Subject: Self-steering six-row rice transplanter

We sell to contractors and village co-operatives who can no longer find enough skilled drivers for the planting weeks. We want a six-row ride-on rice transplanter that steers itself by satellite, so that the one person aboard can tend the seedlings. We expect to sell 300 a year, at a middle price.

It must take our growers' standard mats, 580 x 280 mm and up to 6.5 kg wet, and plant rows 300 mm apart. Hills should be about 140, 180 or 220 mm apart, and 25 to 40 mm deep. At the middle spacing we need 1.6 m/s, and 400 m of travel between reloads. The driver weighs up to 90 kg. A stone must not wreck the planting gear.

Our paddies have up to 200 mm of mud over a hard pan, under water. One side may drop 120 mm into a soft spot, and planting must stay level. For turning, the planting gear must rise 500 mm, and the outer front wheel must stay within a 2.5 m radius.

Passes should lie within 50 mm of plan. The driver must be able to take the wheel back by hand at any moment, stop everything with one button, and find the next pass by eye if the signal fails.

It has to fit a shed bay 4.2 m deep with a 2.8 m high door, and pass a 3.2 m field gate. Empty, it should weigh no more than 800 kg. It should run three hours on a tank of petrol, have 12 V electrics, and stand being hosed down daily.

We cut, bend, weld, machine and paint in house. Foundries, forges, gear cutters, plastics and rubber moulders, extruders, and hydraulics and electronics suppliers are all within reach.

## Design

**What 400 metres of seedlings weigh**

A claw 14 mm wide takes 20 bites across a mat, each 13 mm deep. One mat gives 580 / 13 x 20 = 890 hills, or 159 m at 178 mm spacing. Three mats a row, eighteen in all, give about 475 m. They weigh 117 kg, so the driver and mats add 207 kg to an estimated 680 kg machine.

Carrying all eighteen on the tray would hang the whole load behind the rear axle and lighten the steered wheels. Twelve ride on the tray, two to a lane. The other six lie on shelves beside the nose, 1,445 mm ahead of the rear axle, where they also hold the front down.

**Wheels that miss the rows**

Rows lie 150, 450 and 750 mm from the middle. Wheels at 600 mm run midway between two rows, and levelling rollers close their tracks ahead of the claws. The front wheels are 650 mm across and the rear ones 900. The lowest front case stands 230 mm above the pan, clear of 200 mm of mud.

All four wheels drive. The gearing turns the front wheels 90/65 = 1.385 times as fast as the rear, exactly the ratio of their diameters, so neither axle drags the other.

**Speed that a computer can set**

A stepped gearbox would need the driver's hand, so a hydrostatic unit with electric displacement control does the work. The 13 kW engine turns its pump at 3,600 x 100/120 = 3,000 rpm. At 1.84 m/s its motor needs 2,480 rpm, which leaves room for leakage.

If mud resists with 15% of the laden weight, the wheels need 0.15 x 8,700 N x 0.45 m = 590 N m. The drive gives 600 continuously and 1,200 at peak. Should the rear wheels take it all, their cross shaft carries 600 x 17/90 = 113 N m, or 227 at peak. The bought rear gearbox is rated at 130 and 260. Each side clutch passes 130, so it slips before one wheel alone can take the peak. But the same drive turns the planting shaft, at 7.94 times wheel speed, and the 10 N m left over give that only 10 / 7.94 = 1.3 N m. Its torque must be worked out and the continuous 600 raised to cover both.

A rear differential would let one wheel spin in mud. A solid cross shaft drives both instead, and a clutch at each side frees the inner wheel past 30 degrees of lock.

With four fifths of the laden weight on the rear axle, each rear wheel carries 3.5 kN, 58 mm outside its outer bearing. The bearings stand 85 mm apart, so the outer one, a 6207, sees about 5.9 kN from weight alone. The 35 mm axle sees about 49 MPa in bending.

**Steering that gives way to a hand**

I allow 120 N m at each kingpin, an estimate. Straight ahead, the tie rods act on levers of about 139 mm at the knuckles and 136 mm at the pitman, so that asks 235 N m of the pitman. The toothed sector reduces 144:12. A 9 N m motor on the column would give only 108 N m by itself. A much larger motor would fight the driver.

So the small motor turns a hydraulic torque generator, whose 60 N m becomes 720 at the pitman. The motor has no brake. Its 18 N m peak is 100 N at the 180 mm wheel rim, which a driver can overcome. Each 16 mm tie rod buckles at about 27 kN, while the pitman can push with 720 / 0.136 = 5.3 kN straight ahead and 720 / 0.081 = 8.9 kN at full lock.

**Nine hills a second in every row**

At 1.6 m/s and 178 mm, each row needs nine hills a second. A single claw on a crank would turn at 540 rpm. Two arms on a rotor halve that to 270 rpm and quarter the accelerations at the same radius.

The claw should enter the mat 19 degrees below level and leave the plant at 55 degrees. Plain round planet gears would hold it at one angle. Eccentric gears would rock it, but need special cutting. I keep five equal round gears of module 1.5 and 30 teeth, and mill a slot in each planet. The slot drives a 12.5 mm crank whose axis lies 7 mm further out, so the arm rocks by asin(7/12.5) = 34 degrees each way. A cam cocks a spring-loaded pusher and releases it in the mud.

Each pair of rotors has a 20 N m limiter that slips on a stone and re-engages in time with the tray. At that torque the chain pulls 20 / 0.0214 = 935 N.

A self-reversing screw shuttles the tray 270 mm in ten turns. At each end a kicker moves the feed belts 18 mm, more than any bite, and they slip once the mat meets the rail.

**Holding depth and level**

Three floats ride on the mud. A seven-notch lever moves them through 25 mm, for planting depths of about 23 to 48 mm.

Parallel links carry the unit, estimated at 160 kg plus 78 kg of mats, or 2.3 kN. The 40 mm ram at 160 bar pushes with 20 kN. Its lift at the hitch falls as it extends, from 5.2 kN to 3.4 kN at the top, which still suffices.

Oil alone would hold the raised unit above whoever loosens its claws. So a prop of bent 6 mm plate slips over the ram's rod from behind, stands on the barrel and carries the upper links. Once the unit is lowered onto it, a lip at each end keeps it in place. It holds the unit 530 mm up, where the ram's 20 kN would lift 3.5 kN, so it carries 2.3 / 3.5 x 20 = 13 kN. Its two legs see 13,000 / (2 x 6 x 30) = 36 MPa, and about 115 at one edge, because the load sits 11 mm off their middle. S235 bears that.

The loaded tray, about 118 kg, moves 135 mm off centre and tips the unit with 156 N m. The roll actuator's 1,000 N on a 505 mm lever gives about 500 peak, and I rate it at 400.

With its centre about 0.95 m behind the rear axle, the loaded unit puts 2.2 kN m into the frame. Half goes into each 40 x 60 x 3 rail: 1.1 kN m / 8,690 mm³ = 127 MPa. A bump that doubles this would pass the yield point of S235, so the rails are S355. That doesn't help their welds in fatigue, which must be worked out before release.

**Making 300 a year**

- **Frame:** sawn tube and laser-cut plate, welded and powder-coated. Screw-clamped tubes get welded sleeves so that they don't crush.
- **Gear cases:** sand-cast A356 with cores, then bored. Even the arms, 1,800 of each hand a year, stay with sand patterns rather than die-casting tools. Their draft is drawn in.
- **Gears:** hobbed 16MnCr5, case-hardened; the steering sector's teeth are laser-cut. Most plain shafts are sawn hexagon bar in 42CrMo4, which needs no keyways.
- **Covers:** deck and fender are vacuum-formed ASA, with steel floor plates under the deck where people stand. Nose and hood are injection-moulded, in one piece with their screw tabs and the boss inside the hood.
- **Claws:** 3 mm stainless spring steel, laser-cut, with ground tines.

Engine, hydrostatic unit, bevel gearboxes, hydraulics, bearings, chains, receiver, display and machine controller are bought.

**Wires, hoses and the stop button**

The rear harness follows the upper link, with slack at its pivots. The stop button cuts the steering motor and drops a contactor. The engine then stops, the travel brake goes on and the lift holds.

**Building and servicing it**

The welded frame comes first, then the front axle from below, shimmed to the rails. Rear axle, steering, engine and lift follow, then body, racks and guidance. The finished planting unit is hitched on, and the wheels go on last. The engine slides forward in its slots to free the belts. Claws slide about 3 mm either way on their screws to change the bite. Before anyone touches them, the unit is raised, the prop slipped over the ram's rod, the unit lowered onto it and the engine stopped. The prop is stowed on the left tower plate, and the 4 mm key for the claws frees it.

**Check against the brief**

- Rows and mats: met; 300 mm pitch, lanes 283 mm clear.
- Hill spacing: met without wheel slip, at 142, 178 and 222 mm; slip to be tested.
- Depth: met by geometry, 23 to 48 mm.
- Speed: 1.84 m/s by gearing; pull in deep mud isn't shown, and is to be tested once the drive's rating is raised.
- Reload distance: met at 178 mm spacing with a 13 mm bite, 475 m; a 16 mm bite gives only 387 m, so the bite must be kept to 15 mm, which gives 413.
- Driver and mats: carried in the figures above; to be load-tested.
- Stones: limiters fitted; to be tested.
- Mud depth: met on a level pan, 230 mm under the front cases; in a 120 mm soft spot the case on that side is only 230 - 120 = 110 mm up and drags through the mud. Not met there: the front wheels need 90 mm more radius, with gearing, frame and deck to match, unless the buyer accepts the drag, which is still to be asked.
- Side drop: 8 degrees of roll covers 167 mm across the track, but levelling after a sudden 120 mm drop takes 1.7 s, or 2.7 m at 1.6 m/s; not met as drawn, and to be tested once change 2 below is in.
- Lift: met; 605 mm as drawn, 565 from 200 mm of mud, of which the floats' hanging noses take back about 40.
- Turning: 2.0 to 2.3 m by geometry. The front wheels don't share one turning centre and will scrub; to be tested.
- Pass accuracy: to be tested; the receiver should hold about 20 mm.
- Taking over by hand: to be tested; 100 N at the rim plus the valve's own resistance.
- Stop button: to be tested.
- Next pass by eye: met; a marker wheel scratches a line 1,815 mm out, 15 mm beyond the true centre.
- Size: met; 3.67 m long at most, 2.51 m high, 2.86 m wide with markers raised.
- Mass: estimated at 680 kg without front weights; to be weighed.
- Fuel: about 13 litres, nearly four hours at an assumed 7 kW; to be tested.
- 12 V: met; battery, alternator and electric motors are all 12 V.
- Hosing: to be tested.
- Price: not costed; parts and labour must be priced before release.

I accept some weak spots. Rows can't be switched off singly, and changing the bite means loosening twelve claws.

Two others I don't accept. With the engine stopped, steering is heavy: 235/12 = 20 N m at the wheel, or 109 N at its rim. The buyer must say whether that will do; if not, it needs a larger steering wheel or a standby pump. And with a full tray and empty shelves the front axle is light, so its load must be weighed before anyone climbs a bank.

The model below still lacks two changes, and both hold up its release:

1. Hang weights on the front bumper, sized from the axle loads to keep the front wheels down on the steepest bank. The mass limit leaves 800 - 680 = 120 kg at most; with all of it steering gets heavier, and the same mud asks 0.15 x 9,880 N x 0.45 m = 667 N m of the wheels, so the drive's continuous 600 must be raised to suit the weights chosen and the planting unit, and the rear gearbox's 130 checked against it.
2. Replace the electric roll actuator with a hydraulic cylinder on the lift pump, at the cost of a valve and hoses. Its speed must be worked out from how fast a wheel drops.

design.py (build123d, millimetres) builds the pieces and their assembly, and ends with product, the parts list, where each made piece names the folder of its shop programs. Its other words: bodies: what moves as one, the first standing still; joins: how the copies of a body hold; joints: a tree, each at 0 in the pose drawn; stops: copies that meet at the end of a range; loops: pins that close a linkage; couples: gears, screws, belts and cables; followers: pushed along until they touch; rolls: how it runs on the floor; springs: their two ends; cables: drawn only; order: each copy with the way it comes from, and how far; show: about six seconds of the product at work; along: threaded on before the wire is fixed; carries: the load of its use; yearly: how many are made in a year; spec: the ratings, loads, sizes and flows of such a product; drives: what moves each axis; tools: tool points with their payload; tolerances: datums, sizes and fits that matter, by piece. Part 1 of 7:

FILE: design.py
"""Six-row ride-on rice transplanter with satellite steering. x: its left, y: its rear, z: up; origin on the hard pan under the front axle."""
import math
from contextlib import contextmanager
from dataclasses import dataclass, replace
from functools import cache

from build123d import *


X, Y, Z = Vector(1, 0, 0), Vector(0, 1, 0), Vector(0, 0, 1)
SIDES = {1: "left", -1: "right"}


def sin(a):
    return math.sin(math.radians(a))


def cos(a):
    return math.cos(math.radians(a))


def heading(a):
    """The direction in the side view that rises by a degrees from straight back."""
    return Vector(0, cos(a), sin(a))


def at(origin, z=Z, x=None):
    """A place, by its origin and the directions of its own z and x."""
    return Location(Plane(Vector(origin), x_dir=x if x is not None else Y if abs(z.X) > 0.9 else X, z_dir=z))


def spot(place, x=0, y=0, z=0):
    return (place * Pos(x, y, z)).position


def way_of(place, way=Z):
    return spot(place, *way) - place.position


def square(half_x, half_y=None, about=(0, 0)):
    return [(about[0] + i * half_x, about[1] + j * (half_y or half_x)) for i, j in ((1, 1), (-1, 1), (-1, -1), (1, -1))]


# ---- Stock and fits
PLATE, LIGHT_PLATE, SKIN, SHELL, THIN_SHELL, FORM_R = 8, 6, 4, 3, 2, 3.5
HEAVY_PLATE, HANGER_T, STEERING_T, FLOOR_T, TREAD_T = 10, 12, 12, 3, 4
TIGHT, SEAT_GRIP, BUSH_GRIP, PRESS, SEAL_GRIP = 0.01, 0.03, 0.04, 0.06, 0.2  # interference: inner and outer rings, bought bushes, turned pieces, seals
RUN, HEX_PLAY, LEAD_IN, BACKLASH = 0.06, 0.06, 0.5, 0.2
SNUG, FINE_BACKLASH = 0.02, 0.04  # hexagons and teeth that hold a claw to its path
SLIP, END_FLOAT = 0.03, 0.3  # round and behind a floating bearing
HEX, ARM_HEX, GEAR_HEX, FRONT_HEX, REAR_HEX, AXLE_HEX = 16, 12, 27, 21, 30, 36
CLEAR = {3: 3.4, 4: 4.5, 5: 5.5, 6: 6.6, 8: 9, 10: 11, 12: 13}
PITCH = {3: 0.5, 4: 0.7, 5: 0.8, 6: 1, 8: 1.25, 10: 1.5, 12: 1.75, 16: 2, 22: 1}
RAIL, BEAM, BEARER, POST, STRUT = (40, 60, 3), (60, 60, 3), (35, 35, 3), (30, 30, 3), (20, 20, 3)  # box tubes: width, height, wall
MAST, LINK, TOP_BAR, TRAY_SIDE, TRAY_BAR, TRAY_TOP = (40, 40, 3), (30, 45, 3), (40, 30, 2), (70, 20, 2), (25, 20, 3), (70, 30, 3)
BEARINGS = {"6005": (25, 47, 12), "6205": (25, 52, 15), "6007": (35, 62, 14), "6207": (35, 72, 17), "hex": (20, 42, 12)}  # ISO 15: bore, outside, width
AXLE_TUBE, (DEPTH_D, DEPTH_WALL), STEP_ROD, WIRE, STRAP_T = (55, 4), (30, 4), (12, 18), (6, 20), 1.5  # tubes: d, wall; rods: d, bend radius
BUSH_SEAT, SECTOR_D = {10: 12, 15: 17, 20: 23, 30: 34, 40: 44}, 30  # ISO 3547
SEALS = {8: (8, 14, 4), 25: (25, 40, 7), 35: (35, 52, 7), 50: (50, 62, 7)}  # a cased seal for the push rods; shaft seals to DIN 3760
O_RINGS = {"Kingpin": (50, 3)}  # ISO 3601: bore, cord; it is squeezed by 20%
RIVET_HOLE, RIVET_THREAD, RIVET_DEPTHS = 9, 6.5, {"Rivet nut": 11.2, "Long rivet nut": 13.7}  # M6, as set
SLEEVES = {6: (12, 2.5), 8: (14, 2.5), 10: (16, 2.5), 12: (18, 2.5)}  # by screw size: welded into a tube where a screw clamps across it
OIL_PLUG, OIL_BOSS = (10, 1, 8), (10, 3)  # DIN 906: d, pitch, length; its boss: radius, height

# ---- Running gear
HALF_TRACK, WHEELBASE, FRONT_R, REAR_R = 600, 1100, 325, 450
FRONT_RIM_R, REAR_RIM_R, FRONT_RIM, REAR_RIM = 268, 375, (4, 70), (30, 30, 2)
SPOKES, SPOKE, REAR_HUB_AF, FRONT_LUGS, REAR_LUGS, TYRE_GRIP = 6, (25, 3), 70, 18, 16, 0.3
DISC_SEAT = 39  # from the front hub's inner end to the shoulder for its disc
KINGPIN_X, AXLE_Z, PROPELLER_Z = 470, 556, 528
KINGPIN_D, KINGPIN_BUSH_D, KINGPIN_BOLTS, APEX = 55, 61, square(28), 38
FIRST_STAGE, SECOND_STAGE, REAR_STAGE = (2, 18, 72), (2.5, 17, 65), (2.5, 17, 90)  # module, pinion, wheel
SECOND_CENTRES, REAR_CENTRES = (m * (a + b) / 2 for m, a, b in (SECOND_STAGE, REAR_STAGE))
BEVEL_MODULE, BEVEL_PINION, BEVEL_CROWN = 3, 14, 42
COUNTER = (math.sqrt(SECOND_CENTRES ** 2 - (AXLE_Z - PROPELLER_Z) ** 2), PROPELLER_Z - AXLE_Z)  # behind and below the front axle
INPUT, PUMP = (COUNTER[0] + 54, COUNTER[1] + 72), (45, 60)  # the pump lies so far from the input
PAD, CUBE, RING_BOLTS = 31, 84, square(35)  # half the bolt square of flanges and gearboxes; a gearbox's side
REAR_CUBE, REAR_PAD = 120, 49  # the rear gearbox's side, and half its bolt square
REAR_INPUT, REAR_HANGER_X = (-math.sqrt(REAR_CENTRES ** 2 - (PROPELLER_Z - REAR_R) ** 2), PROPELLER_Z - REAR_R), 426
COIL_BOLTS = [(0, -50), (0, 50)]
CRANK, BELT_X, ENGINE_PULLEY_R, PUMP_PULLEY_R = Vector(0, 500, 685), 235, 50, 60
ENGINE_FEET, FOOT_DROP, BUFFER_D, BUFFER_H, BUFFER_SCREW = square(195, 160), 95, 50, 30, 10
GROOVE_PITCH, ENGINE_SLIDE = 15, (-20, 12)  # the engine slides forward to free the belts, and back to tighten them

# ---- Frame and body
DECK_Z, FENDER_Z, SEAT_Z, SKIRT_Z, HALF_BODY = 790, 1010, 1100, 662, 760
RAIL_X, RAIL_FROM, RAIL_TO = 340, -650, 1130
RIM_GAP = 0.3  # under the trimmed rim of a formed cover
DECK_WALL, FENDER_WALL = 3.8, 4.3  # sheets of 4 and 6, as thinned by forming
RAIL_TOP = DECK_Z - SKIN - BEARER[1]
RAIL_BOTTOM = RAIL_TOP - RAIL[1]
FRONT_BEARER_Y, BEARER_YS, OUTRIGGER_Y, FENDER_BEARER_YS, RACK_Y = -560, (-130, 215), 500, (820, 1105), -430
FRONT_SCREW_X, DECK_SCREW_X, NOSE_SCREW_X, AXLE_BOLTS_Y, AXLE_SHIM = 440, 675, 205, (-55, 55), 2
DECK_END, RISER_Y, FENDER_END, ENGINE_BAY = 625, 525, 1150, (238, 285)
DECK_FOOT = [(0, -756, 60), (150, -738, 200), (575, -736, 150), (575, -385, 30), (HALF_BODY, -385, 50), (HALF_BODY, 720, 40)]
DECK_BROW = [(0, -745, 50), (150, -692, 200), (530, -690, 120), (545, -372, 40), (HALF_BODY - 9, -372, 44), (HALF_BODY - 9, 708, 34)]
SKIRT_LINE = [(-510, SKIRT_Z - 1), (-465, 696, 40), (-195, 690, 40), (0, 748, 420), (200, 663, 40), (DECK_END + 20, 703)]
FENDER_LINE = [(608, DECK_Z - 1), (652, 925, 25), (FENDER_END + 20, 955)]
DECK_BAND, HEEL_RECESS = (3, 20, 34), (305, 685, 118)  # the step above the bumper: proud, from, to; the panel under the vents: from, to, height
FENDER_DRAFT, VENTS, VENT_FROM, VENT_PITCH, VENT = 4, 7, 450, 40, (64, 18)
COVER_HALF, COVER_Y, COVER_DRAFT = 262, (245, 775), 3
SEAT_BOLTS, SEAT_FOOT_X, SEAT_FOOT_Y, SEAT_BEARER = square(110, 90), 222, 58, (30, 20, 150)
BUMPER_TUBE, BUMPER_R, STEP_TUBE, STEP_R = (40, 2), 150, (16, 2), 35
BUMPER = [(572, RACK_Y - 20, 641), (572, -748, 641), (-572, -748, 641), (-572, RACK_Y - 20, 641)]
FRONT_STEP_X, FRONT_STEP = 285, [(-135, 0, 0), (-135, 0, -18), (-100, 15, -92), (100, 15, -92), (135, 0, -18), (135, 0, 0)]
SIDE_STEP = [(710, BEARER_YS[1], RAIL_TOP), (710, BEARER_YS[1], 660), (760, 305, 472), (760, 565, 472), (710, OUTRIGGER_Y, 660), (710, OUTRIGGER_Y, RAIL_TOP)]
TANK, TANK_Y, FILLER_X, OUTLET_X, STRAP_X = (480, 170, 190), 965, -170, 195, (-112, 150)
CONTROL, CONTROL_AT, CONTROL_FEET = (60, 120, 80), (-293, TANK_Y), [(0, -72), (0, 72)]
STRAP_W, FILLER_HOLE = 25, 70
BATTERY, BATTERY_AT, CONTACTOR_AT, CONTACTOR_FEET = (196, 128, 200), (410, 700), (293, TANK_Y + 25), [(0, -35), (0, 35)]  # JIS B19 case
FUSE, FUSE_AT, FUSE_FOOT = (16, 34, 40), (258, TANK_Y + 80), (0, -29)
RADIATOR, RADIATOR_AT, RADIATOR_FEET = (380, 60, 230), (-490, 662), [(-170, -42), (115, -42), (0, 42)]
OIL_TANK, OIL_TANK_AT, OIL_TANK_BOLTS = (620, 110, 110), (0, -515, RAIL_BOTTOM), square(RAIL_X, 30)
SILENCER, SHIELD_GAP, SHIELD_BOLT_XS = (150, 110), 18, (-90, 0, 90)  # behind and above the crank

# ---- Nose
HOOD = at((0, -700, 895), heading(120), X)  # the slanting seam between nose and hood; y runs up it from the tip
HOOD_ROWS = [(0, 22, 10), (25, 56, 34), (60, 88, 64), (115, 124, 104), (190, 158, 141), (270, 178, 168), (350, 188, 184), (430, 190, 190), (490, 186, 183), (535, 177, 155), (560, 166, 116)]  # along, half width, height
HOOD_ARCH = [(1, 0), (0.9, 0.28), (0.68, 0.65), (0.35, 0.92), (0, 1)]
SPINE, SPINE_RISE = [(36, 100, 10), (62, 270, 400), (72, 510, 20)], 7
LAMP = [(52, 92, 6), (133, 186, 200), (169, 345, 300), (158, 520, 5), (122, 365, 200), (74, 262, 25)]
LENS = (0.15, 2.7)  # its two faces, off the hood
NOSE_FOOT = [(0, -738), (62, -708), (150, -620), (192, -480), (194, -350), (152, -245), (66, -172), (0, -162)]
NOSE_BROW = [(0, 6), (66, 48), (147, 180), (180, 340), (178, 500), (140, 625), (60, 692), (0, 702)]
SCOOP = [(-672, 822, 2), (-610, 838, 20), (-520, 912, 2), (-615, 862, 20)]
LENS_LAP = 4
HOOD_TABS, HOOD_BOSS, LAMP_AT, LEVER_AT = [(-95, 577), (95, 577)], (0, 11), (92, 285), (-104, 618)

# ---- Steering
COLUMN_LEAN, COLUMN_LENGTH, WHEEL_R = 12, 1090, 180
COLUMN = at(Vector(0, -90, 1545) - heading(90 - COLUMN_LEAN) * COLUMN_LENGTH, heading(90 - COLUMN_LEAN), X)  # z = 0 under the sector
STEERING_STAGE, STEERING_SHIFT, STEERING_TURNS = (2, 12, 144), 0.3, 3
SECTOR_Y = STEERING_STAGE[0] * (STEERING_STAGE[1] + STEERING_STAGE[2]) / 2
LOCK_ANGLE, LOCK_R, LOCK_D = 180 * STEERING_TURNS * STEERING_STAGE[1] / STEERING_STAGE[2], 85, 25  # the sector's stop
PITMAN, KNUCKLE_BALL, BALL_H = (18, 136), (500, -150, 436), 16  # ball centres, and how far they stand off their arms
STEERING_PLATE_Z, BOOSTER_TOP, COLUMN_TOP, COLUMN_TUBE = 20, 168, 940, (40, 2.5)
COLUMN_BOLTS, MOTOR_BOLTS = square(25), [(34, 0), (0, 34), (-34, 0), (0, -34)]
MONITOR_BOLTS, STOP_AT, SWITCH_AT, PEDAL_AT = [(-35, -120), (35, -120)], (-108, 45), (-160, 20), (-330, BEARER_YS[0])

# ---- Racks and guidance kit
RADIO, RADIO_Z, RADIO_BOLTS, AERIAL = (190, 60, 22), 1345, [(-60, 0), (60, 0)], (22, 130)
RACK_POST_X, RACK_X, RACK_POST_YS, RACK_FOOT_Z = 735, 700, (-535, -275), 985
SHELF_ZS, SHELF_Y, SHELF_LENGTH, SHELF_X, SHELF_BOLT = (1240, 1435, 1630), -345, 560, 878, 98
SHELF_SECTION = [(-161, -12), (-156, 46), (-141, 46), (-137, 1.5), (-66, 1.5), (-54, 16), (-34, 16), (-22, 1.5)]
STRUT_LEAN = 160
ARCH_X, ARCH_Y, ARCH_Z, ARCH_TUBE, ARCH_R, ARCH_FEET = 550, -830, 2425, (28, 2), 70, {1: 1125, -1: 1345}
RECEIVER_X, CLAMP_X, DISPLAY_Z = 110, (-95, 95), 1545
GUIDE_ROD_AT, GUIDE_ARM_Z = (1125, -225), 812
BOX_AT, BOX, BOARD, BOARD_BOLTS = (-668, -272), (130, 190, 90), (80, 110, 1.6), square(35, 50)

# ---- Lift and roll
LINK_PIVOT, LINK_RUN, LINK_SPACING = Vector(0, 1190, 550), Vector(0, 576, -168), 345
LIFT_RANGE = [-15.5, 63]  # from 148 below the working height, where the floats all but lie on the hard pan, to 605 above it
RAM_PIN, RAM_CLOSED, RAM_STROKE, LINK_X, LINK_BOSS, BOSS_X, PIN_D, PIN_WASHER, CHEEK_X = 135, 295, 160, 38, (30, 47), 36.5, 20, 3, 60.5
ROLL_Z, ROLL_TUBE_Y, ROLL_D, ROLL_RANGE = 475, (1830, 1944), 40, 8
ACTUATOR_Y, ACTUATOR_X, HEAD_Z, HEAD_BOLTS = 1540, (170, -160), 935, [(20, -28), (110, 28)]

# ---- Planting unit
ROWS, ROW_PITCH, STROKE, SLOPE, MUD_Z = 6, 300, 270, 55, 160
ROW_XS = [(k - (ROWS - 1) / 2) * ROW_PITCH for k in range(ROWS)]
CASE_XS = (-2 * ROW_PITCH, 0, 2 * ROW_PITCH)
DOWN_TRAY, OFF_TRAY = heading(-SLOPE), heading(90 - SLOPE)
# The planet gears keep their attitude. A slot in each drives the crank of an arm whose axis lies further out, so the arm rocks by 34 degrees each way:
# the claw cuts the mat 19 degrees below level, sets the plant 31 deep at 55 degrees, and leaves through a hole 28 long.
ROTOR_GEAR, GEAR_W, ARM_OFFSET, CRANK_R = (1.5, 30), 10, 7, 12.5
IDLER_R = ROTOR_GEAR[0] * ROTOR_GEAR[1]
PLANET_R = 2 * IDLER_R
ARM_R = PLANET_R + ARM_OFFSET
ROTOR_TURN, SLOT_TEETH, CLAW_ANGLE, FIRE_AT = 60, -2, 222, 252  # rotor and slot from the chain case's line; claw from its crank; the rotor's heading when the pusher fires
CLAW_TIP, CLAW_T, CLAW_W, CLAW_SET, CLAW_BEVEL, CLAW_EDGE = (149, 45.5), 3, 14, 3, 15, 0.4  # the claw slides on its screws for a bite of 10 to 17, here 13
CAM_BASE, CAM_TOP, CAM_RAMP_AT, PUSH, ROD_D, ROD_AT, ROD_REAR = 9.5, 24.5, 50, 13.5, 8, (30, 10), -59
GEAR_X, ROTOR_JOINT_X, ARM_JOINT_X, CLAW_BOLTS, PUSHER_BOLTS = 57.5, 64, 123.5, [(40, 27), (56, 27)], (77, 89)
CHAIN_PITCH, SPROCKET_TEETH = 9.525, 14  # ISO 606 06B
CASE_RISE = 3.5
CASE_CHAIN, SCREW_CHAIN, LEVELLER_CHAIN = (44, CASE_RISE), (8, CASE_RISE + 60), (33, CASE_RISE + 360 * 22 / 42)  # pitches between the shafts, heading
CROSS_SHAFT = Vector(0, 2044.5, 294.5)
ROTOR, SCREW, LEVELLER = (CROSS_SHAFT + heading(angle) * pitches * CHAIN_PITCH for pitches, angle in (CASE_CHAIN, SCREW_CHAIN, LEVELLER_CHAIN))
SCREW_LEAD, SCREW_PLATE_XS, NUT_X, NUT_GAP, KICKER_R = 27, (-490, 110, 480), 435, 0.8, 51
CHAIN_GUARD_R, CHAIN_GUARD_H, TENSIONER_BOLTS, TENSIONER_AT = 34, 30, [(-12, -14), (12, -14)], 64  # a tensioner stands so far from a sprocket
LEVELLER_ARM_XS, LEVELLER_R = (248, 900), 80  # the blades dip 11 into the mud
LEVELLER_LENGTH = LEVELLER_ARM_XS[1] - LEVELLER_ARM_XS[0] - 13.4
UNIT_BEAM, HALF_UNIT, UNIT_POST_X, UNIT_TOP, RAIL_BRACKET_XS = Vector(0, 1990, 410), 1070, 780, Vector(0, 1640, 980), (-680, 0, 680)
LIP = at((0, 2228, 349), OFF_TRAY, X)  # where the mats end; y runs down the tray
TRAY = Pos(STROKE / 2, 0, 0) * LIP  # at the left end of its stroke
TRAY_STRAIGHT, TRAY_R, TRAY_ARC, TRAY_TILT, HALF_TRAY, RIDGE_H, RIDGE_R = 650, 900, 24, 4.5, 912, 34, 3.5
TRAY_BAR_YS, GUIDE_ARC, GUIDE_DROP, GUIDE_D, GUIDE_BLOCK_X = (-62, -135, -630), 17, 45, 20, 430
RIB_XS, RIB_H, TAPE_T = (-2 * ROW_PITCH, 0, 2 * ROW_PITCH), 20, 1  # ribs under three ridges of the tray
ROLLER_YS, ROLLER_DROP, ROLLER_R, ROLLER_LENGTH, FEED_D, FEED_PLAY, BELT_W, BELT_OFFSET = (-205, -560), 33, 29, 220, 15, 0.7, 76, 62
PRESS_ROD_YS, PRESS_ROD_Z, FEED_LEVER_X = (-175, -590), 54, -325
PRESS_WIRE = [(-70, -610, 0), (-70, -85, 0), (70, -85, 0), (70, -610, 0)]
NOTCH, TRAY_FOOT, COMB, COMB_SLOTS, COMB_LIFT = (24, 22, 7.5), -27, (296, 300), 7, 12
DEPTH_SHAFT, FLOAT_ARM, FLOAT_H, DEPTH_LEVER_X, KNOB_R, KNOB_ANGLE, DEPTH_RANGE = Vector(0, 2130, 246), 180, 34, -759, 583, 131.5, [-2.7, 5.4]
MARKER_PIVOT, MARKER_TUBE, MARKER_BEND_R, MARKER_R = Vector(1130, 2048, 385), (16, 2), 45, 125
MARKER_ARM = [(15, 0, 0), (335, 0, 0), (530, 0, -70), (650, 0, -70), (650, 365, -170)]
GUARD = [(1045, 2026, 322), (1045, 2110, 322), (1215, 2110, 300), (1215, 2330, 300), (900, 2740, 330)]
GUARD_TUBE, GUARD_R = (20, 3), 45


@dataclass(frozen=True)
class Case:
    """Half of a cast gear case. Its joint face is z = 0; joints and flanges take liquid gasket. A case with plugs holds oil, the others grease."""
    rooms: tuple  # circles (x, y, r) round the gears, anticlockwise
    room: float  # depth inside
    depth: float  # to the faces of the bosses
    seats: tuple = ()  # (x, y, ((d, length), ...)), bored from the inside floor on
    pads: tuple = ()  # tapped holes in the outer face
    bolts: tuple = ()
    dowels: tuple = ()
    bolt: int = 8
    pad: int = 8
    tapped: bool = True
    wall: float = 6
    flange: float = 0
    ear: float = 12  # height of the flange, or of the bolts' ears
    neck: tuple = ()  # a block on the side: x0, x1, y0, y1, height
    plugs: tuple = ()  # one to drain, one to fill to its level


def seat(bearing, seal=None, floating=False):
    """A bearing's seat, blind or with a lip seal behind it. A floating one slips over a bearing that is already on its shaft."""
    d, outside, width = BEARINGS[bearing]
    ring = (outside + SLIP, width + END_FLOAT) if floating else (outside - SEAT_GRIP, width)
    return (ring, (SEALS[seal][1], 8), (d + 2, 5)) if seal else (ring, (outside - 10, 2))


def flipped(case):
    """The same half for the other side."""
    over = lambda items: tuple((i[0], -i[1], *i[2:]) for i in items)
    neck = case.neck and (*case.neck[:2], -case.neck[3], -case.neck[2], case.neck[4])
    return replace(case, rooms=over(case.rooms)[::-1], seats=over(case.seats), pads=over(case.pads), bolts=over(case.bolts), dowels=over(case.dowels), neck=neck)


# ---- Gear cases
GEARCASE = Case(((0, 0, 87), (*COUNTER, 80), (*INPUT, 56)), 53, 78, flange=18, dowels=((-88, 51), (223, 44)),
                bolts=((-102, 0), (-45, -92), (90, -123), (183, -72), (215, 79), (120, 113), (-20, 100)))
GEARCASE_LEFT = replace(GEARCASE, tapped=False, plugs=((99, -96), (46, -62)), pads=(*square(PAD), *square(PAD, about=INPUT)),
                        seats=tuple((*q, seat("6205", seal, floating=True)) for q, seal in (((0, 0), 25), (COUNTER, None), (INPUT, 25))))
GEARCASE_RIGHT = flipped(replace(GEARCASE, pads=(*square(PAD), *square(PAD, about=COUNTER)), seats=((0, 0, seat("6205", 25)), (*COUNTER, seat("6205", 25)), (*INPUT, seat("6205")))))
KINGPIN_CASE = Case(((0, 0, 35),), 76, 102, ((0, 0, (*seat("6205"), (24, 12))),), tuple(square(PAD)), tuple(square(PAD)), bolt=6, wall=7, neck=(10, 60, -40, 40, 78))
FINAL_CASE = Case(((0, 0, 71),), 72, 100, ((0, 0, seat("6205")),), tuple(square(42)), ((48, 71), (-61, 61), (-61, -61), (48, -71)), ((0, 86), (0, -86)), pad=10, flange=18, neck=(40, 152, -40, 40, 79))
FINAL_COVER = replace(FINAL_CASE, room=12, depth=37, seats=((0, 0, seat("6205", 25, floating=True)),), pads=(), neck=(), tapped=False, plugs=((-60, 0), (0, 56)))
REAR_CASE = Case(((0, 0, 117), (REAR_CENTRES, 0, 38)), 20, 45, ((0, 0, seat("6007")), (REAR_CENTRES, 0, seat("6205", 25))), tuple(square(55, about=(10, 0))),
                 ((-132, 0), (-55, 120), (92, 98), (187, 0), (92, -98), (-55, -120)), ((-108, 76), (145, -59)), flange=18)
REAR_COVER = flipped(replace(REAR_CASE, room=50, depth=78, seats=((0, 0, seat("6207", 35, floating=True)), (REAR_CENTRES, 0, seat("6205", floating=True))), pads=(), tapped=False, plugs=((-61, 85), (-61, -85))))
CASE_CENTRES = CASE_CHAIN[0] * CHAIN_PITCH
GEAR_PIN, PIN_SEAT, CAM_SHANK, SUN_SPIGOT = 10, 8.5, 22, (34, 3)
SUN_BOLTS, HANGER_BOLTS = ((-29, 0), (29, 0)), ((-29, 0), (29, 0), (95, 0))
CHAIN_CASE = Case(((0, 0, 30), (CASE_CENTRES, 0, 30)), 13, 30, tuple((x, 0, (seat("hex")[0], (SUN_SPIGOT[0], 8))) for x in (0, CASE_CENTRES)), (*HANGER_BOLTS, *((CASE_CENTRES + x, y) for x, y in SUN_BOLTS)),
                  ((140, 0), (260, 0), (CASE_CENTRES + 44, 0)), ((55, 0), (305, 0)), bolt=6, pad=5, wall=4.5, ear=19)
CHAIN_COVER = replace(CHAIN_CASE, tapped=False)
ROTOR_CASE = Case(((-PLANET_R, 0, 29.5), (PLANET_R, 0, 29.5)), 11.6, 24, ((0, 0, ((HEX - 0.5, 14),)), *((s * IDLER_R, 0, ((GEAR_PIN + SLIP, 9),)) for s in SIDES), *((s * ARM_R, 0, ((CAM_SHANK, 14),)) for s in SIDES)),
                  bolts=tuple(square(70, 40)), bolt=5, wall=4, ear=8, tapped=False)
ROTOR_COVER = replace(ROTOR_CASE, room=12, depth=23, tapped=True, seats=((0, 0, ((SEALS[35][1], 8), (37, 4))), *((s * r, 0, ((GEAR_PIN - BUSH_GRIP, PIN_SEAT),)) for r in (IDLER_R, PLANET_R) for s in SIDES)))
ARM_CASE = Case(((0, 0, 34.5), (29.4, 34, 5), (-58, 35, 4), (-58, 20, 4), (-28, -8, 10)), 24.5, 35, ((0, 0, ((SEALS[50][1], 8), (52, 4))),), bolts=((-56, -9), (45, -6)), bolt=5, wall=4, ear=14, neck=(28, 62, 19, 44, 35))


# ================================================================ Sketches and features that many pieces share
BASE = (Align.CENTER, Align.CENTER, Align.MIN)
CUT = Mode.SUBTRACT
FLIP = Rot(180, 0, 0)


def path(points, radii, closed=False):
    """Straight lines through points, with a radius at each corner."""
    points, edges, stops = [Vector(p) for p in points], [], []
    for k, (p, r) in enumerate(zip(points, radii)):
        if not r or not closed and k in (0, len(points) - 1):
            stops.append((p, None, p))
            continue
        a, b = (points[k - 1] - p).normalized(), (points[(k + 1) % len(points)] - p).normalized()
        half = math.acos(a.dot(b)) / 2
        stops.append((p + a * r / math.tan(half), p + (a + b).normalized() * (r / math.sin(half) - r), p + b * r / math.tan(half)))
    for k, (start, middle, end) in enumerate(stops):
        if middle is not None:
            edges.append(Edge.make_three_point_arc(start, middle, end))
        if closed or k + 1 < len(stops):
            edges.append(Edge.make_line(end, stops[(k + 1) % len(stops)][0]))
    return Wire(edges)


def outline(points, r=0):
    """A face from corners (x, y) or (x, y, radius)."""
    points = list(points)
    if sum(a[0] * b[1] - a[1] * b[0] for a, b in zip(points, points[1:] + points[:1])) < 0:
        points.reverse()
    return Face(path([p[:2] for p in points], [p[2] if len(p) > 2 else r for p in points], closed=True))


def both_sides(points):
    """Half an outline, and its image across x = 0."""
    return list(points) + [(-p[0], *p[1:]) for p in reversed(points) if p[0]]


def hull(circles, grow=0):
    """The face that a band round circles (x, y, r) encloses; they are listed anticlockwise."""
    circles = [(Vector(x, y), r + grow) for x, y, r in circles]
    if len(circles) == 1:
        return Face(Wire.make_circle(circles[0][1], Plane(circles[0][0])))
    pairs = list(zip(circles, circles[1:] + circles[:1]))
    turns = [math.atan2((q - p).Y, (q - p).X) - math.acos((r - s) / (q - p).length) for (p, r), (q, s) in pairs]
    on = lambda centre, r, a: centre + Vector(math.cos(a), math.sin(a)) * r
    edges = []
    for k, ((p, r), (q, s)) in enumerate(pairs):
        a, b = turns[k - 1], turns[k]
        edges += [Edge.make_three_point_arc(on(p, r, a), on(p, r, a + (b - a) % math.tau / 2), on(p, r, b)), Edge.make_line(on(p, r, b), on(q, s, b))]
    return Face(Wire(edges))


def beside(points, by, r):
    """The corners of a line that runs to the left of points, whose own bends have the radius r."""
    points, corners = [Vector(p) for p in points], []
    for k, p in enumerate(points):
        a = (p - points[k - 1] if k else points[1] - p).normalized()
        b = (points[k + 1] - p).normalized() if k + 1 < len(points) else a
        q = p + Z.cross(a + b) * by / (1 + a.dot(b))
        corners.append((q.X, q.Y, r - by * math.copysign(1, a.cross(b).Z) if 0 < k < len(points) - 1 else 0))
    return corners


def strip(points, t, r):
    """The section of a sheet of thickness t along its middle line, with the inside radius r."""
    return outline(beside(points, t / 2, r + t / 2) + beside(points, -t / 2, r + t / 2)[::-1])


def box_tube(w, h, wall):
    with BuildSketch() as s:
        RectangleRounded(w, h, 1.5 * wall)
        RectangleRounded(w - 2 * wall, h - 2 * wall, wall / 2, mode=CUT)
    return s.sketch


def round_tube(d, wall=0):
    with BuildSketch() as s:
        Circle(d / 2)
        if wall:
            Circle(d / 2 - wall, mode=CUT)
    return s.sketch


def corners(across_flats):
    return across_flats / cos(30)


def hexagon(across_flats):
    return outline([(corners(across_flats) / 2 * cos(a), corners(across_flats) / 2 * sin(a)) for a in range(0, 360, 60)])


def turned(steps, bore=(), start=0, lead=LEAD_IN):
    """The half section of a turned piece: steps and bore are (diameter, length) from z = start up. Both ends have lead-in chamfers."""
    def side(rows, inward):
        z, points = start, []
        for d, length in rows:
            points += [(d / 2, z), (d / 2, z + length)]
            z += length
        (r0, z0), (r1, z1) = points[0], points[-1]
        first = [(r0 + inward * lead, z0), (r0, z0 + lead)] if r0 and lead else [(r0, z0)]
        last = [(r1, z1 - lead), (r1 + inward * lead, z1)] if r1 and lead else [(r1, z1)]
        return first + points[1:-1] + last
    length = sum(row[1] for row in steps)
    return Plane.XZ * outline(side(steps, -1) + side(bore if isinstance(bore, list) else [(bore or 0, length)], 1)[::-1])


def half_tooth(module, teeth, r, shift=0, backlash=BACKLASH):
    """Half the angle that an involute tooth of 20 degrees covers at the radius r, in degrees."""
    involute = lambda a: math.tan(a) - a
    base = module * teeth / 2 * cos(20)
    thick = module * (math.pi / 2 + 2 * shift * math.tan(math.radians(20))) - backlash
    return math.degrees(thick / (module * teeth) + involute(math.radians(20)) - involute(math.acos(min(base / r, 1))))


def gear(module, teeth, shift=0, backlash=BACKLASH):
    """A spur gear's face, with a tooth on +x."""
    root, tip = module * (teeth / 2 + shift - 1.25), module * (teeth / 2 + shift + 1)
    foot = max(root, module * teeth / 2 * cos(20))
    on = lambda r, k, side: Vector(cos(a := 360 * k / teeth + side * half_tooth(module, teeth, r, shift, backlash)), sin(a)) * r
    edges = []
    for k in range(teeth):
        for side in SIDES:
            edges.append(Edge.make_three_point_arc(*(on(r, k, side) for r in (foot, (foot + tip) / 2, tip))))
            if foot > root:
                edges.append(Edge.make_line(on(root, k, side), on(foot, k, side)))
        edges += [Edge.make_three_point_arc(on(tip, k, -1), on(tip, k, 0), on(tip, k, 1)), Edge.make_line(on(root, k, 1), on(root, k + 1, -1))]
    return Face(Wire(edges))


def tip_d(module, teeth, shift=0):
    return module * (teeth + 2 + 2 * shift)


def cut_teeth(module, teeth, z, width, shift=0, backlash=BACKLASH):
    extrude(Pos(0, 0, z) * Face(Wire.make_circle(tip_d(module, teeth, shift) / 2 + 2), [gear(module, teeth, shift, backlash).outer_wire()]), width, dir=Z, mode=CUT)


def cut_flats(across_flats, z, length):
    extrude(Pos(0, 0, z) * Face(Wire.make_circle(across_flats), [hexagon(across_flats).outer_wire()]), length, dir=Z, mode=CUT)


def hex_socket(across_flats, z, length, play=HEX_PLAY):
    extrude(Pos(0, 0, z) * hexagon(across_flats + play), length, mode=CUT)


def rod(d, start, way, length, mode=Mode.ADD):
    with Locations(at(start, way)):
        Cylinder(d / 2, length, align=BASE, mode=mode)


def holes(d, points, way=Z, reach=400):
    """Through holes at points, reach to either side of them."""
    with Locations(*[at(p, way) for p in points]):
        Cylinder(d / 2, 2 * reach, mode=CUT)


def blind_holes(taps):
    """Tapped holes (d, depth, mouth, way out)."""
    for d, depth, mouth, out, *_ in taps:
        rod(d, mouth, -out, depth, CUT)


def block(xs, ys, zs, r=0, mode=Mode.ADD):
    """A box between limits, with all edges rounded."""
    with BuildPart() as b:
        with Locations(tuple(sum(v) / 2 for v in (xs, ys, zs))):
            Box(*(abs(v[1] - v[0]) for v in (xs, ys, zs)))
        if r:
            fillet(b.edges(), r)
    add(b.part, mode=mode)


def drafted(face, height, draft, edge=0):
    """A drafted boss with a rounded top edge."""
    with BuildPart() as b:
        extrude(face, height, taper=draft)
        if edge:
            fillet(b.edges().group_by(Axis.Z)[-1], edge)
    return b.part


def bend(section, points, r):
    """Sweeps a section along bent stock; the section's x points into the first bend."""
    a, b, c = (Vector(p) for p in points[:3])
    along = (b - a).normalized()
    sweep(at(a, along, (c - b) - along * (c - b).dot(along)) * section, path(points, [r] * len(points)))


def mirrored(points):
    return [(-p[0], *p[1:]) for p in points]


@cache
def case_outside(case, stock=0):
    """A gear case as cast, before it is hollowed; stock lies on the joint face and on the bosses."""
    def raise_up(circles, height, draft, r=0):
        add(drafted(Pos(0, 0, -stock) * hull(circles, stock * sin(draft)), height + stock, draft, r))
    bosses, rim = [(x, y, bores[0][0] / 2 + case.wall + 1.5) for x, y, bores in case.seats], hull(case.rooms)
    flare = case.depth * sin(1.5)
    with BuildPart() as p:
        raise_up([(x, y, r + case.wall) for x, y, r in case.rooms], case.room + case.wall, 2, case.wall + 1)
        if case.flange:
            raise_up([(x, y, r + case.wall + case.flange) for x, y, r in case.rooms], case.ear, 2)
        for x, y in case.bolts + case.dowels:
            if not case.flange:
                root = [] if rim.is_inside((x, y, 0)) else rim.closest_points((x, y, 0))[:1]
                raise_up([(x, y, case.bolt + 3), *((q.X, q.Y, case.bolt + 4) for q in root)], case.ear, 2)
        for x, y, r in bosses:
            raise_up([(x, y, r + flare)], case.depth + stock, 1.5)
        for x, y in case.pads:  # each runs into the boss beside it
            ribs = [((x + a) / 2, (y + b) / 2) for a, b, r in bosses if math.dist((x, y), (a, b)) < r + 22][:1]
            raise_up([(*q, case.pad + 2 + flare) for q in [(x, y), *ribs]], case.depth + stock, 1.5)
        for x, y in case.plugs:
            raise_up([(x, y, OIL_BOSS[0] + flare)], case.room + case.wall + OIL_BOSS[1], 1.5)
        if case.neck:
            x0, x1, y0, y1, height = case.neck
            grow, low = stock * sin(1.5), height < case.depth
            plan = outline([(x0 - grow, y0 - 1.5 - grow), (x1 + 3.5 + grow, y0 - 1.5 - grow), (x1 + 3.5 + grow, y1 + 1.5 + grow), (x0 - grow, y1 + 1.5 + grow)], 6 + grow)
            add(drafted(Pos(0, 0, -stock) * plan, height + stock * (2 - low), 1.5, 3 * low))
    return p.part


@cache
def case_inside(case, stock=0):
    with BuildPart() as p:
        add(drafted(Pos(0, 0, -stock) * hull(case.rooms, stock * sin(2)), case.room + stock, 2, 2))
        for x, y in case.bolts + case.dowels:
            if hull(case.rooms).is_inside((x, y, 0)):  # pillars between the runs of a chain
                with Locations((x, y, -3)):
                    Cone(7.9, 8.5, case.room + 3, align=BASE, mode=CUT)
    return p.part


def case_half(case):
    """The casting, with its seats bored and its holes drilled."""
    add(case_outside(case))
    add(case_inside(case), mode=CUT)
    for x, y, bores in case.seats:
        z = case.room
        for d, length in bores:
            rod(d, (x, y, z), Z, length, CUT)
            z += length
        with Locations((x, y, case.room)):
            Cone(bores[0][0] / 2 + LEAD_IN, bores[0][0] / 2, LEAD_IN, align=BASE, mode=CUT)
    blind_holes([(case.pad, 2 * case.pad + 2, (x, y, case.depth), Z) for x, y in case.pads])
    for x, y in case.plugs:
        rod(OIL_PLUG[0], (x, y, 0), Z, case.depth, CUT)
    for x, y in case.bolts:
        rod(case.bolt if case.tapped else CLEAR[case.bolt], (x, y, 0), Z, case.ear + 4, CUT)
    for x, y in case.dowels:
        rod(6 if case.tapped else 6.03, (x, y, 0), Z, case.ear + 4, CUT)  # the cover slips onto the dowels


# ================================================================ Pieces
PIECES, TAPS = {}, {}
STEEL, SHAFT_STEEL, GEAR_STEEL, STAINLESS = "mild steel S235", "alloy steel 42CrMo4", "steel C45", "stainless steel 304"
FRAME_STEEL, CASE_STEEL = "structural steel S355", "case-hardening steel 16MnCr5"
CAST, PROFILE, SHEET_ALLOY, BRONZE = "aluminium A356", "aluminium 6063-T6", "aluminium 5052-H32", "phosphor bronze"
BLACK, PALE, WHITE, BLUE, NAVY = "#16181b paint", "#d5d8dc paint", "#eef0f2 plastic", "#2b62dc plastic", "#1b3a94 plastic"


def made(name, material=STEEL, finish=BLACK, **more):
    PIECES[name] = {"folder": name.lower().replace(" ", "_").replace("-", "_"), "material": material, "finish": finish, **more}
    return lambda function: function


def bought(name, sold_as, grams=None, finish="zinc steel", material="steel", taps=(), studs=()):
    """taps and studs: (d, length, mouth or root, way out), and the pitch if it is fine."""
    PIECES[name], TAPS[name] = {"bought": sold_as}, taps
    if grams:
        PIECES[name].update(grams=grams, finish=finish, material=material)
    if taps or studs:
        PIECES[name]["threads"] = [{"male": male, "d": d, "pitch": fine[0] if fine else PITCH[d], "from": list(Vector(p)), "to": list(Vector(p) + out * (length if male else -length))}
                                   for male, rows in ((False, taps), (True, studs)) for d, length, p, out, *fine in rows]
    return lambda function: function


# ---------------------------------------------------------------- Standard parts
CAP_HEADS = {3: (5.5, 2.5), 4: (7, 3), 5: (8.5, 4), 6: (10, 5), 8: (13, 6), 10: (16, 8), 12: (18, 10)}  # ISO 4762: head, key
LOCK_NUTS = {6: (10, 6.8), 8: (13, 9), 10: (16, 11.4), 12: (18, 14), 16: (24, 19.6)}  # ISO 7040: across flats, height
WASHERS = {6: (18, 1.6), 8: (24, 2), 10: (30, 2.5), 12: (37, 3)}  # ISO 7093: outside, thickness


def make_screw(d, length):
    with BuildPart() as p:
        revolve(turned([(d, length), (CAP_HEADS[d][0], d)], start=-length, lead=0), Axis.Z)
        extrude(Pos(0, 0, d / 2) * hexagon(CAP_HEADS[d][1]), d, mode=CUT)
    return p.part


def make_button_screw(d, length):
    with BuildPart() as p:
        revolve(Plane.XZ * outline([(0, -length), (d / 2, -length), (d / 2, 0), (0.9 * d, 0), (0.85 * d, 0.2 * d), (0.42 * d, 0.55 * d), (0, 0.55 * d)]), Axis.Z)
        extrude(Pos(0, 0, 0.2 * d) * hexagon(d - 2), d, mode=CUT)
    return p.part


def make_panel_screw(length):
    with BuildPart() as p:
        revolve(Plane.XZ * outline([(0, -length), (3, -length), (3, 0), (6.8, 0), (6.8, 1.2), (5, 1.2), (2.5, 3.3), (0, 3.3)]), Axis.Z)
        extrude(Pos(0, 0, 1.2) * hexagon(4), 6, mode=CUT)
    return p.part


def make_rivet_nut(name):
    """As set, without its sunk head and the collar behind the wall."""
    depth = RIVET_DEPTHS[name]
    with BuildPart() as p:
        revolve(turned([(RIVET_HOLE, depth)], [(6, RIVET_THREAD), (7.2, depth - RIVET_THREAD)], -depth, 0), Axis.Z)
    return p.part


def make_o_ring(name):
    bore, cord = O_RINGS[name]
    with BuildPart() as p:
        Torus((bore + cord) / 2, cord / 2)
    return p.part


def sleeve(screw, length):
    extrude(round_tube(*SLEEVES[screw]), length / 2, both=True)


def sleeve_holes(screw, points, way, reach=400):
    holes(SLEEVES[screw][0] + 0.25, points, way, reach)


def make_set_screw(d, length):
    with BuildPart() as p:
        rod(d, (0, 0, 0), -Z, length)
        extrude(hexagon(d / 2), -d / 2, mode=CUT)
    return p.part


def make_lock_nut(d):
    across, height = LOCK_NUTS[d]
    with BuildPart() as p:
        extrude(hexagon(across), 0.75 * height)
        Cylinder(0.45 * across, height, align=BASE)
        Hole(d / 2)
    return p.part


def make_washer(d):
    with BuildPart() as p:
        revolve(turned([WASHERS[d]], d + 0.4, lead=0), Axis.Z)
    return p.part


def ball_row(d, z, play=0, mode=Mode.ADD):
    revolve(turned([(d + 3 + 2 * play, 4 + 2 * play)], d - 2, z - 2 - play, 0), Axis.Z, mode=mode)


def make_inner_ring(size):
    d, outside, width = BEARINGS[size]
    with BuildPart() as p:
        revolve(turned([(d + 0.32 * (outside - d), width)], 0 if size == "hex" else d, lead=0), Axis.Z)
        ball_row(d + 0.32 * (outside - d), width / 2)
        if size == "hex":
            hex_socket(HEX, 0, width)
    return p.part


def make_outer_ring(size):
    d, outside, width = BEARINGS[size]
    with BuildPart() as p:
        revolve(turned([(outside, width)], [(outside - 7, 0.3), (d + 0.32 * (outside - d) + 0.1, width - 0.6), (outside - 7, 0.3)], lead=0), Axis.Z)
        ball_row(d + 0.32 * (outside - d), width / 2, 0.05, CUT)
    return p.part


def make_seal(size):
    d, outside, width = SEALS[size]
    with BuildPart() as p:
        revolve(turned([(outside + SEAL_GRIP, width)], [(max(outside - 5, d + 3), width - 2), (d + TIGHT, 2)], lead=0), Axis.Z)
    return p.part


def shoulder_screw(d, length, thread, thread_length):
    """ISO 7379; z = 0 under the head."""
    revolve(turned([(thread, thread_length), (d - RUN, length), (1.5 * d, 0.7 * d)], start=-length - thread_length), Axis.Z)
    extrude(Pos(0, 0, 0.3 * d) * hexagon(d / 2), d, mode=CUT)


def flanged_bush(d, length, flange, thick):
    """z = 0 under the flange, the sleeve toward -z."""
    revolve(turned([(BUSH_SEAT[d] + BUSH_GRIP, length), (flange, thick)], d + RUN, -length, lead=0.3), Axis.Z)


@bought("Tapping screw", "TAPPING 4.8x13")
def make_tapping_screw():
    with BuildPart() as p:
        revolve(Plane.XZ * outline([(0, -13), (0.5, -13), (2.4, -9.2), (2.4, 0), (4.55, 0), (4.55, 2.3), (3, 4), (0, 4)]), Axis.Z)
    return p.part


@bought("Hood screw", "TAPPING 3.5x16")
def make_hood_screw():
    with BuildPart() as p:
        revolve(Plane.XZ * outline([(0, -16), (0.35, -16), (1.75, -13.2), (1.75, 0), (3.3, 0), (3.3, 1.7), (2.25, 2.9), (0, 2.9)]), Axis.Z)
    return p.part


@bought("Oil plug", "taper screw plug DIN906 M10x1, steel, hexagon socket 5, with sealant", 4, "blackened steel", studs=[(OIL_PLUG[0], OIL_PLUG[2], (0, 0, 0), -Z, OIL_PLUG[1])])
def make_oil_plug():
    with BuildPart() as p:
        revolve(turned([OIL_PLUG[::2]], start=-OIL_PLUG[2]), Axis.Z)
        extrude(hexagon(5), -4, mode=CUT)
    return p.part


@bought("Dowel", "ISO2338 6x20")
def make_dowel():  # tight by its m6, and drawn at the nominal size
    with BuildPart() as p:
        revolve(turned([(6, 20)]), Axis.Z)
    return p.part


@bought("Pivot screw", "shoulder screw ISO 7379 10 x 20, M8, thread lock", 28, studs=[(8, 12, (0, 0, -20.3), -Z)])
def make_pivot_screw():
    with BuildPart() as p:
        shoulder_screw(10, 20.3, 8, 12)
    return p.part


@bought("Bush 20", "flanged plain bush 20 x 23 x 11.5", 3, "dark grey plastic", "acetal (POM)")
def make_bush_20():
    with BuildPart() as p:
        flanged_bush(20, 10, 30, 1.5)
    return p.part


@bought("Bush 15", "flanged plain bush 15 x 17 x 5", 1, "dark grey plastic", "acetal (POM)")
def make_bush_15():
    with BuildPart() as p:
        flanged_bush(FEED_D, 4, 23, 1)
    return p.part


@bought("Bush 30", "flanged wrapped bush 30 x 34 x 16", 33, "bronze", "bronze")
def make_bush_30():
    with BuildPart() as p:
        flanged_bush(SECTOR_D, 14, 42, 2)
    return p.part


@bought("Bush 40", "flanged wrapped bush 40 x 44 x 26", 70, "bronze", "bronze")
def make_bush_40():
    with BuildPart() as p:
        flanged_bush(ROLL_D, 24, 53, 2)
    return p.part


# ---------------------------------------------------------------- Bodywork
@cache
def deck_body(inset, below=0, r=16):
    """The deck as one solid, inset from its skin; it runs on past the rear edge."""
    height, (proud, foot, top) = DECK_Z - SKIRT_Z, DECK_BAND

    def ring(z, by):
        face = outline(both_sides([tuple(a + (b - a) * z / height for a, b in zip(low, high)) for low, high in zip(DECK_FOOT, DECK_BROW)]))
        return Pos(0, 0, z) * (Face(face.outer_wire().offset_2d(-by)) if by else face)
    with BuildPart() as band:
        loft([ring(-below, inset - proud), ring(foot - inset / 2, 1.05 * inset - proud), ring(top - inset / 2, 1.05 * inset + 1)], ruled=True)
        split(bisect_by=Plane.XZ.offset(-RACK_Y))
    with BuildPart() as p:
        loft([ring(-below, inset), ring(height - inset, inset)], ruled=True)
        fillet(p.edges().group_by(Axis.Z)[-1], r - inset)
        add(band.part)
    return p.part


def below_line(line, z):
    """What lies under a trim line of the side view, for a panel whose foot is at z."""
    return Pos(0, 0, -z) * (Plane.YZ * outline([*line, (line[-1][0], z - 50), (line[0][0], z - 50)]))


DECK_SCREWS = [(s * x, y) for s in SIDES for x, y in [(FRONT_SCREW_X, FRONT_BEARER_Y), *((DECK_SCREW_X, y) for y in (*BEARER_YS, OUTRIGGER_Y))]]
NOSE_SCREWS = [(NOSE_SCREW_X, FRONT_BEARER_Y), (-NOSE_SCREW_X, FRONT_BEARER_Y), (0, BEARER_YS[0])]
PEDAL_SCREWS = [(PEDAL_AT[0] + s * 45, PEDAL_AT[1]) for s in SIDES]
PEDAL_CABLE, PEDAL_LEAD = ((PEDAL_AT[0] + x, PEDAL_AT[1] + 23) for x in (30, 18))
BOX_FEET = [(0, s * 76) for s in SIDES]
DECK_WINDOWS = [[(*p, 30) for p in square(75, 105, (0, -280))], [(*p, 60) for p in square(ENGINE_BAY[0], 220, (0, ENGINE_BAY[1] + 220))]]  # column, engine


@made("Deck", "ASA", WHITE)
def make_deck():
    with BuildPart() as p:
        add(deck_body(0))
        add(deck_body(DECK_WALL, 10), mode=CUT)
        split(bisect_by=Plane.XZ.offset(-DECK_END))
        extrude(below_line(SKIRT_LINE, SKIRT_Z), HALF_BODY + 10, both=True, mode=CUT)  # wheel arches
        for window in DECK_WINDOWS:
            extrude(outline(window), 200, mode=CUT)
        holes(8, DECK_SCREWS + NOSE_SCREWS + PEDAL_SCREWS + [PEDAL_CABLE, PEDAL_LEAD] + [(BOX_AT[0] + x, BOX_AT[1] + y) for x, y in BOX_FEET])
        holes(20, [(0, -626)])  # the driver's way to the hood's front screw
    return p.part


@made("Floor mat", "rubber EPDM", "#9c9db8 rubber")
def make_floor_mat():
    with BuildPart() as p:
        extrude(outline([(400, -160), (645, -160), (645, 490), (285, 490), (285, 220), (20, 220), (20, -70), (400, -70)], 25), SHELL)
        with BuildSketch():
            with Locations((520, 165)), GridLocations(0, 50, 1, 12):
                SlotOverall(180, 12)
        extrude(amount=SHELL, mode=CUT)
    return p.part


@made("Front mat", "rubber EPDM", "#9c9db8 rubber")
def make_front_mat():
    with BuildPart() as p:
        extrude(outline([(230, -665, 20), (505, -665, 95), (515, -200, 20), (230, -200, 20)]), SHELL)
        with BuildSketch():
            with Locations((370, -370)), GridLocations(0, 50, 1, 6):
                SlotOverall(200, 12)
        extrude(amount=SHELL, mode=CUT)
        holes(26, [(FRONT_SCREW_X, FRONT_BEARER_Y)])
    return p.part


def fender_body(inset, below=0, r=14):
    slope, (inner, outer, height) = math.tan(math.radians(FENDER_DRAFT)), HEEL_RECESS
    grow, back = below * slope - inset, RISER_Y + inset + height * slope
    plan = outline(square(HALF_BODY - 12 + grow, (FENDER_END - RISER_Y) / 2 + grow, (0, (FENDER_END + RISER_Y) / 2)), 36 + grow)
    with BuildPart() as p:
        add(drafted(Pos(0, 0, -below) * plan, FENDER_Z - DECK_Z - inset + below, FENDER_DRAFT, r - inset))
        for s in SIDES:  # the recess runs out at its top, so that it draws
            left, right = inner - inset / 6, outer + inset / 6
            section = outline([(s * x, back + y, r) for x, y, r in ((left - 45, -15, 0), (left, 0, 30 + inset), (right, 0, 30 + inset), (right + 45, -15, 0))])
            extrude(Pos(0, 0, height) * section, height + 20, dir=heading(87.4), both=True, mode=CUT)
    return p.part


RISER = at((0, RISER_Y, 0), heading(180 - FENDER_DRAFT), X)  # the fender's front face; y runs up it
VENT_CENTRES = [(s * (VENT_FROM + k * VENT_PITCH), 165) for s in SIDES for k in range(VENTS)]
FENDER_SCREWS = [(s * DECK_SCREW_X, y) for s in SIDES for y in FENDER_BEARER_YS]
FENDER_WINDOW = [(*p, 50) for p in square(COVER_HALF + 3, 170, (0, COVER_Y[1] - 165))]


@made("Rear fender", "ASA", WHITE)
def make_rear_fender():
    with BuildPart() as p:
        add(fender_body(0))
        add(fender_body(FENDER_WALL, 10), mode=CUT)
        split(bisect_by=Plane.XY.offset(RIM_GAP))
        extrude(below_line(FENDER_LINE, DECK_Z), HALF_BODY, both=True, mode=CUT)
        extrude(outline(FENDER_WINDOW), 300, mode=CUT)
        with BuildSketch(Plane(RISER)):
            with Locations(*VENT_CENTRES):
                SlotOverall(*VENT, rotation=90)
        extrude(amount=10, both=True, mode=CUT)
        holes(8, FENDER_SCREWS)
        holes(FILLER_HOLE, [(FILLER_X, TANK_Y)])
    return p.part


TREAD, TREAD_AT = square(180, 275), (470, 840)


@made("Fender tread", SHEET_ALLOY, "aluminium")
def make_fender_tread():  # carries a foot to the bearers and the riser
    with BuildPart() as p:
        extrude(outline(TREAD, 30), TREAD_T)
    return p.part

@made("Fender mat", "rubber EPDM", "#2c4a9a rubber")
def make_fender_mat():
    with BuildPart() as p:
        extrude(outline(TREAD, 30), SHELL)
        with BuildSketch(), GridLocations(0, 50, 1, 10):
            SlotOverall(290, 8)
        extrude(amount=SHELL, mode=CUT)
    return p.part


@cache
def cover_body(inset):
    x, (front, rear) = COVER_HALF - inset, COVER_Y
    plan = outline(both_sides([(x, front + inset, 95 - inset), (x, rear - inset, 60 - inset)]))
    return drafted(plan, SEAT_Z - DECK_Z - inset, COVER_DRAFT, 34 - inset)


def cover_louvres():
    with BuildPart() as p:
        with BuildSketch(Plane.XZ.offset(-COVER_Y[0] - 40)):
            with Locations((-95, 85), (95, 85)), GridLocations(0, 32, 1, 3):
                SlotOverall(110, 13)
            with Locations((0, 215)), GridLocations(34, 0, 9, 1):
                SlotOverall(60, 12, rotation=90)
        extrude(amount=110, taper=-1)
        block((-170, 170), (COVER_Y[0] - 70, COVER_Y[0] - 10), (30, 260))  # the slide that carries them in the mould
    return p.part


@made("Engine cover", "ASA", WHITE)
def make_engine_cover():
    with BuildPart() as p:
        add(cover_body(0))
        add(cover_body(SKIN), mode=CUT)
        add(cover_louvres(), mode=CUT)
        holes(10, [(x, OUTRIGGER_Y + y) for x, y in SEAT_BOLTS])
    return p.part


@bought("Seat", "pan seat for small tractors, 220 x 180 bolt pattern", 6500, "#141416 plastic", "PVC")
def make_seat():
    with BuildPart() as p:
        block((-215, 215), (-215, 190), (0, 85), 38)
        with BuildSketch(Plane.YZ):
            add(outline([(125, 30), (200, 30), (262, 300), (195, 312)], 28))
        extrude(amount=200, both=True)
        extrude(Plane.XZ * outline([(-230, -10), (230, -10), (185, 310, 90), (-185, 310, 90)]), 300, both=True, mode=Mode.INTERSECT)
        holes(CLEAR[8], SEAT_BOLTS, reach=10)
        for x, y in SEAT_BOLTS:
            rod(16, (x, y, 6), Z, 90, CUT)  # drain holes, which give the way to its screws
    return p.part


@cache
def nose_body(inset):
    """The white prow, from the deck up to the slanting seam."""
    def ring(half):
        curve = lambda points, s=1: Edge.make_spline([Vector(s * p.X, p.Y) for p in points], [X * s * 62, X * s * -62], parameters=list(range(len(half))), scale=False)
        points = [Vector(p) for p in half]
        moved = [p + Z.cross(curve(points).tangent_at(p)) * inset for p in points]
        return Face(Wire([curve(moved, s) for s in SIDES]))
    with BuildPart() as p:
        loft([Pos(0, 0, DECK_Z) * ring(NOSE_FOOT), HOOD * ring(NOSE_BROW)], ruled=True)
        if inset:
            split(bisect_by=Plane(HOOD).offset(-inset), keep=Keep.BOTTOM)
    return p.part


def nose_tabs():
    with BuildPart() as p:
        for x, y in NOSE_SCREWS:
            extrude(Pos(0, 0, DECK_Z) * hull([(x, y, 13), (0.7 * x, y + (20 if x else -50), 20)]), SHELL / cos(COLUMN_LEAN), dir=way_of(COLUMN))
        block((-NOSE_SCREW_X - 12, NOSE_SCREW_X + 12), (-800, 0), (0, 900), mode=Mode.INTERSECT)
    return p.part


def scoop(side):
    face = outline(SCOOP)
    with BuildPart() as p:
        loft([Plane.YZ.offset(side * 20) * face, Plane.YZ.offset(side * 320) * Face(face.outer_wire().offset_2d(6))], ruled=True)
    return p.part


def column_opening():
    with BuildPart() as p:
        with Locations(COLUMN * Pos(0, 0, 650)):
            Cone(44, 48, 200, align=BASE)
    return p.part


LAMPS, LAMP_FEET = [(s * LAMP_AT[0], LAMP_AT[1]) for s in SIDES], [(0, -36), (0, 36)]
LAMP_SCREWS = [(x + a, y + b) for x, y in LAMPS for a, b in LAMP_FEET]
LEVER_FEET = [(24, s * 12) for s in SIDES]
LEVER_SCREWS = [(LEVER_AT[0] + x, LEVER_AT[1] + y) for x, y in LEVER_FEET]


@made("Nose", "ASA", WHITE)
def make_nose():
    with BuildPart() as p:
        add(nose_body(0))
        add(nose_tabs())
        add(nose_body(SKIN), mode=CUT)
        add([scoop(1), scoop(-1), column_opening()], mode=CUT)
        holes(8, [(x, y, DECK_Z) for x, y in NOSE_SCREWS], reach=5)
        for d, points in ((RIVET_HOLE, HOOD_TABS + LAMP_SCREWS + LEVER_SCREWS), (4, [HOOD_BOSS]), (16, [(0, 380), LEVER_AT])):
            holes(d, [spot(HOOD, *q) for q in points], way_of(HOOD), 6)
    return p.part


@cache
def hood_body(grow):
    """The hood's dome, grown or shrunk from its skin."""
    rows, sections = HOOD_ROWS, []
    grid = [[Vector(w * u, y, h * v) for u, v in both_sides(HOOD_ARCH)] for y, w, h in rows]
    for i, row in enumerate(grid):
        points = []
        for j, p in enumerate(row):
            along = grid[min(i + 1, len(rows) - 1)][j] - grid[max(i - 1, 0)][j]
            across = row[min(j + 1, len(row) - 1)] - row[max(j - 1, 0)]
            normal = along.cross(across).normalized()
            points.append(p + Vector(normal.X, 0, normal.Z) * grow / (1 - normal.Y ** 2))
        points = [Vector(points[0].X + 4, p.Y, -25), *points, Vector(points[-1].X - 4, p.Y, -25)]
        sections.append(Face(Wire([Edge.make_spline(points, parameters=[-0.6, *range(len(row)), len(row) - 0.4]), Edge.make_line(points[-1], points[0])])))
    with BuildPart() as p:
        loft(sections)
        front, rear = rows[0][0] + 1 - min(grow, 0), rows[-1][0] - 1 + min(grow, 0)
        extrude(Plane.YZ * outline([(front, 0), (rear, 0), (rear - 15, 250), (front + 15, 250)]), 250, both=True, mode=Mode.INTERSECT)
    return p.part


@cache
def hood_with_spine(inset):
    with BuildPart() as p:
        extrude(outline(both_sides([(x - inset, y + inset * (1 - k), r) for k, (x, y, r) in enumerate(SPINE)])), 220, taper=1.5)
        add(hood_body(SPINE_RISE - inset), mode=Mode.INTERSECT)
        add(hood_body(-inset))
    return p.part


def lamp_prism(side, grow, draft):
    """The headlamp's outline, drawn through the hood."""
    face = outline([(side * x, y, r) for x, y, r in LAMP])
    ring = lambda by, z: Pos(0, 0, z) * Face(face.outer_wire().offset_2d(by))
    with BuildPart() as p:
        loft([ring(grow + draft, 1), ring(grow - draft, 200)], ruled=True)
    return p.part


def lamp_window(side):
    return lamp_prism(side, -2.2, -1.9)


def lens_pad(side):  # takes the gate
    with BuildPart() as p:
        with Locations((side * 82, 278, 140)):
            Cone(3.4, 2.2, 13, align=BASE)
    return p.part


def hood_tabs():
    with BuildPart() as p:
        for x, y in HOOD_TABS:
            extrude(hull([(x, y, 10), (x, y - 25, 10)]), SHELL)
    return p.part


def hood_boss():
    with BuildPart() as p:
        with Locations(HOOD_BOSS):
            Cone(3.6, 4, 30, align=BASE)
        add(hood_body(-SHELL / 2), mode=Mode.INTERSECT)
        with Locations(HOOD_BOSS):
            Cone(1.4, 1.28, 13.5, align=BASE, mode=CUT)
    return p.part


@made("Hood", "ASA", BLUE)
def make_hood():
    with BuildPart() as p:
        add(hood_with_spine(0))
        add(hood_tabs())
        add(hood_with_spine(SHELL), mode=CUT)
        add(hood_boss())
        for side in SIDES:
            add(lamp_window(side), mode=CUT)
        holes(7, HOOD_TABS, reach=5)
    return p.part


def lens(side):
    add(lamp_prism(side, LENS_LAP, -1.9))
    add(hood_body(LENS[1]), mode=Mode.INTERSECT)
    add(lens_pad(side))
    add(hood_body(LENS[0]), mode=CUT)
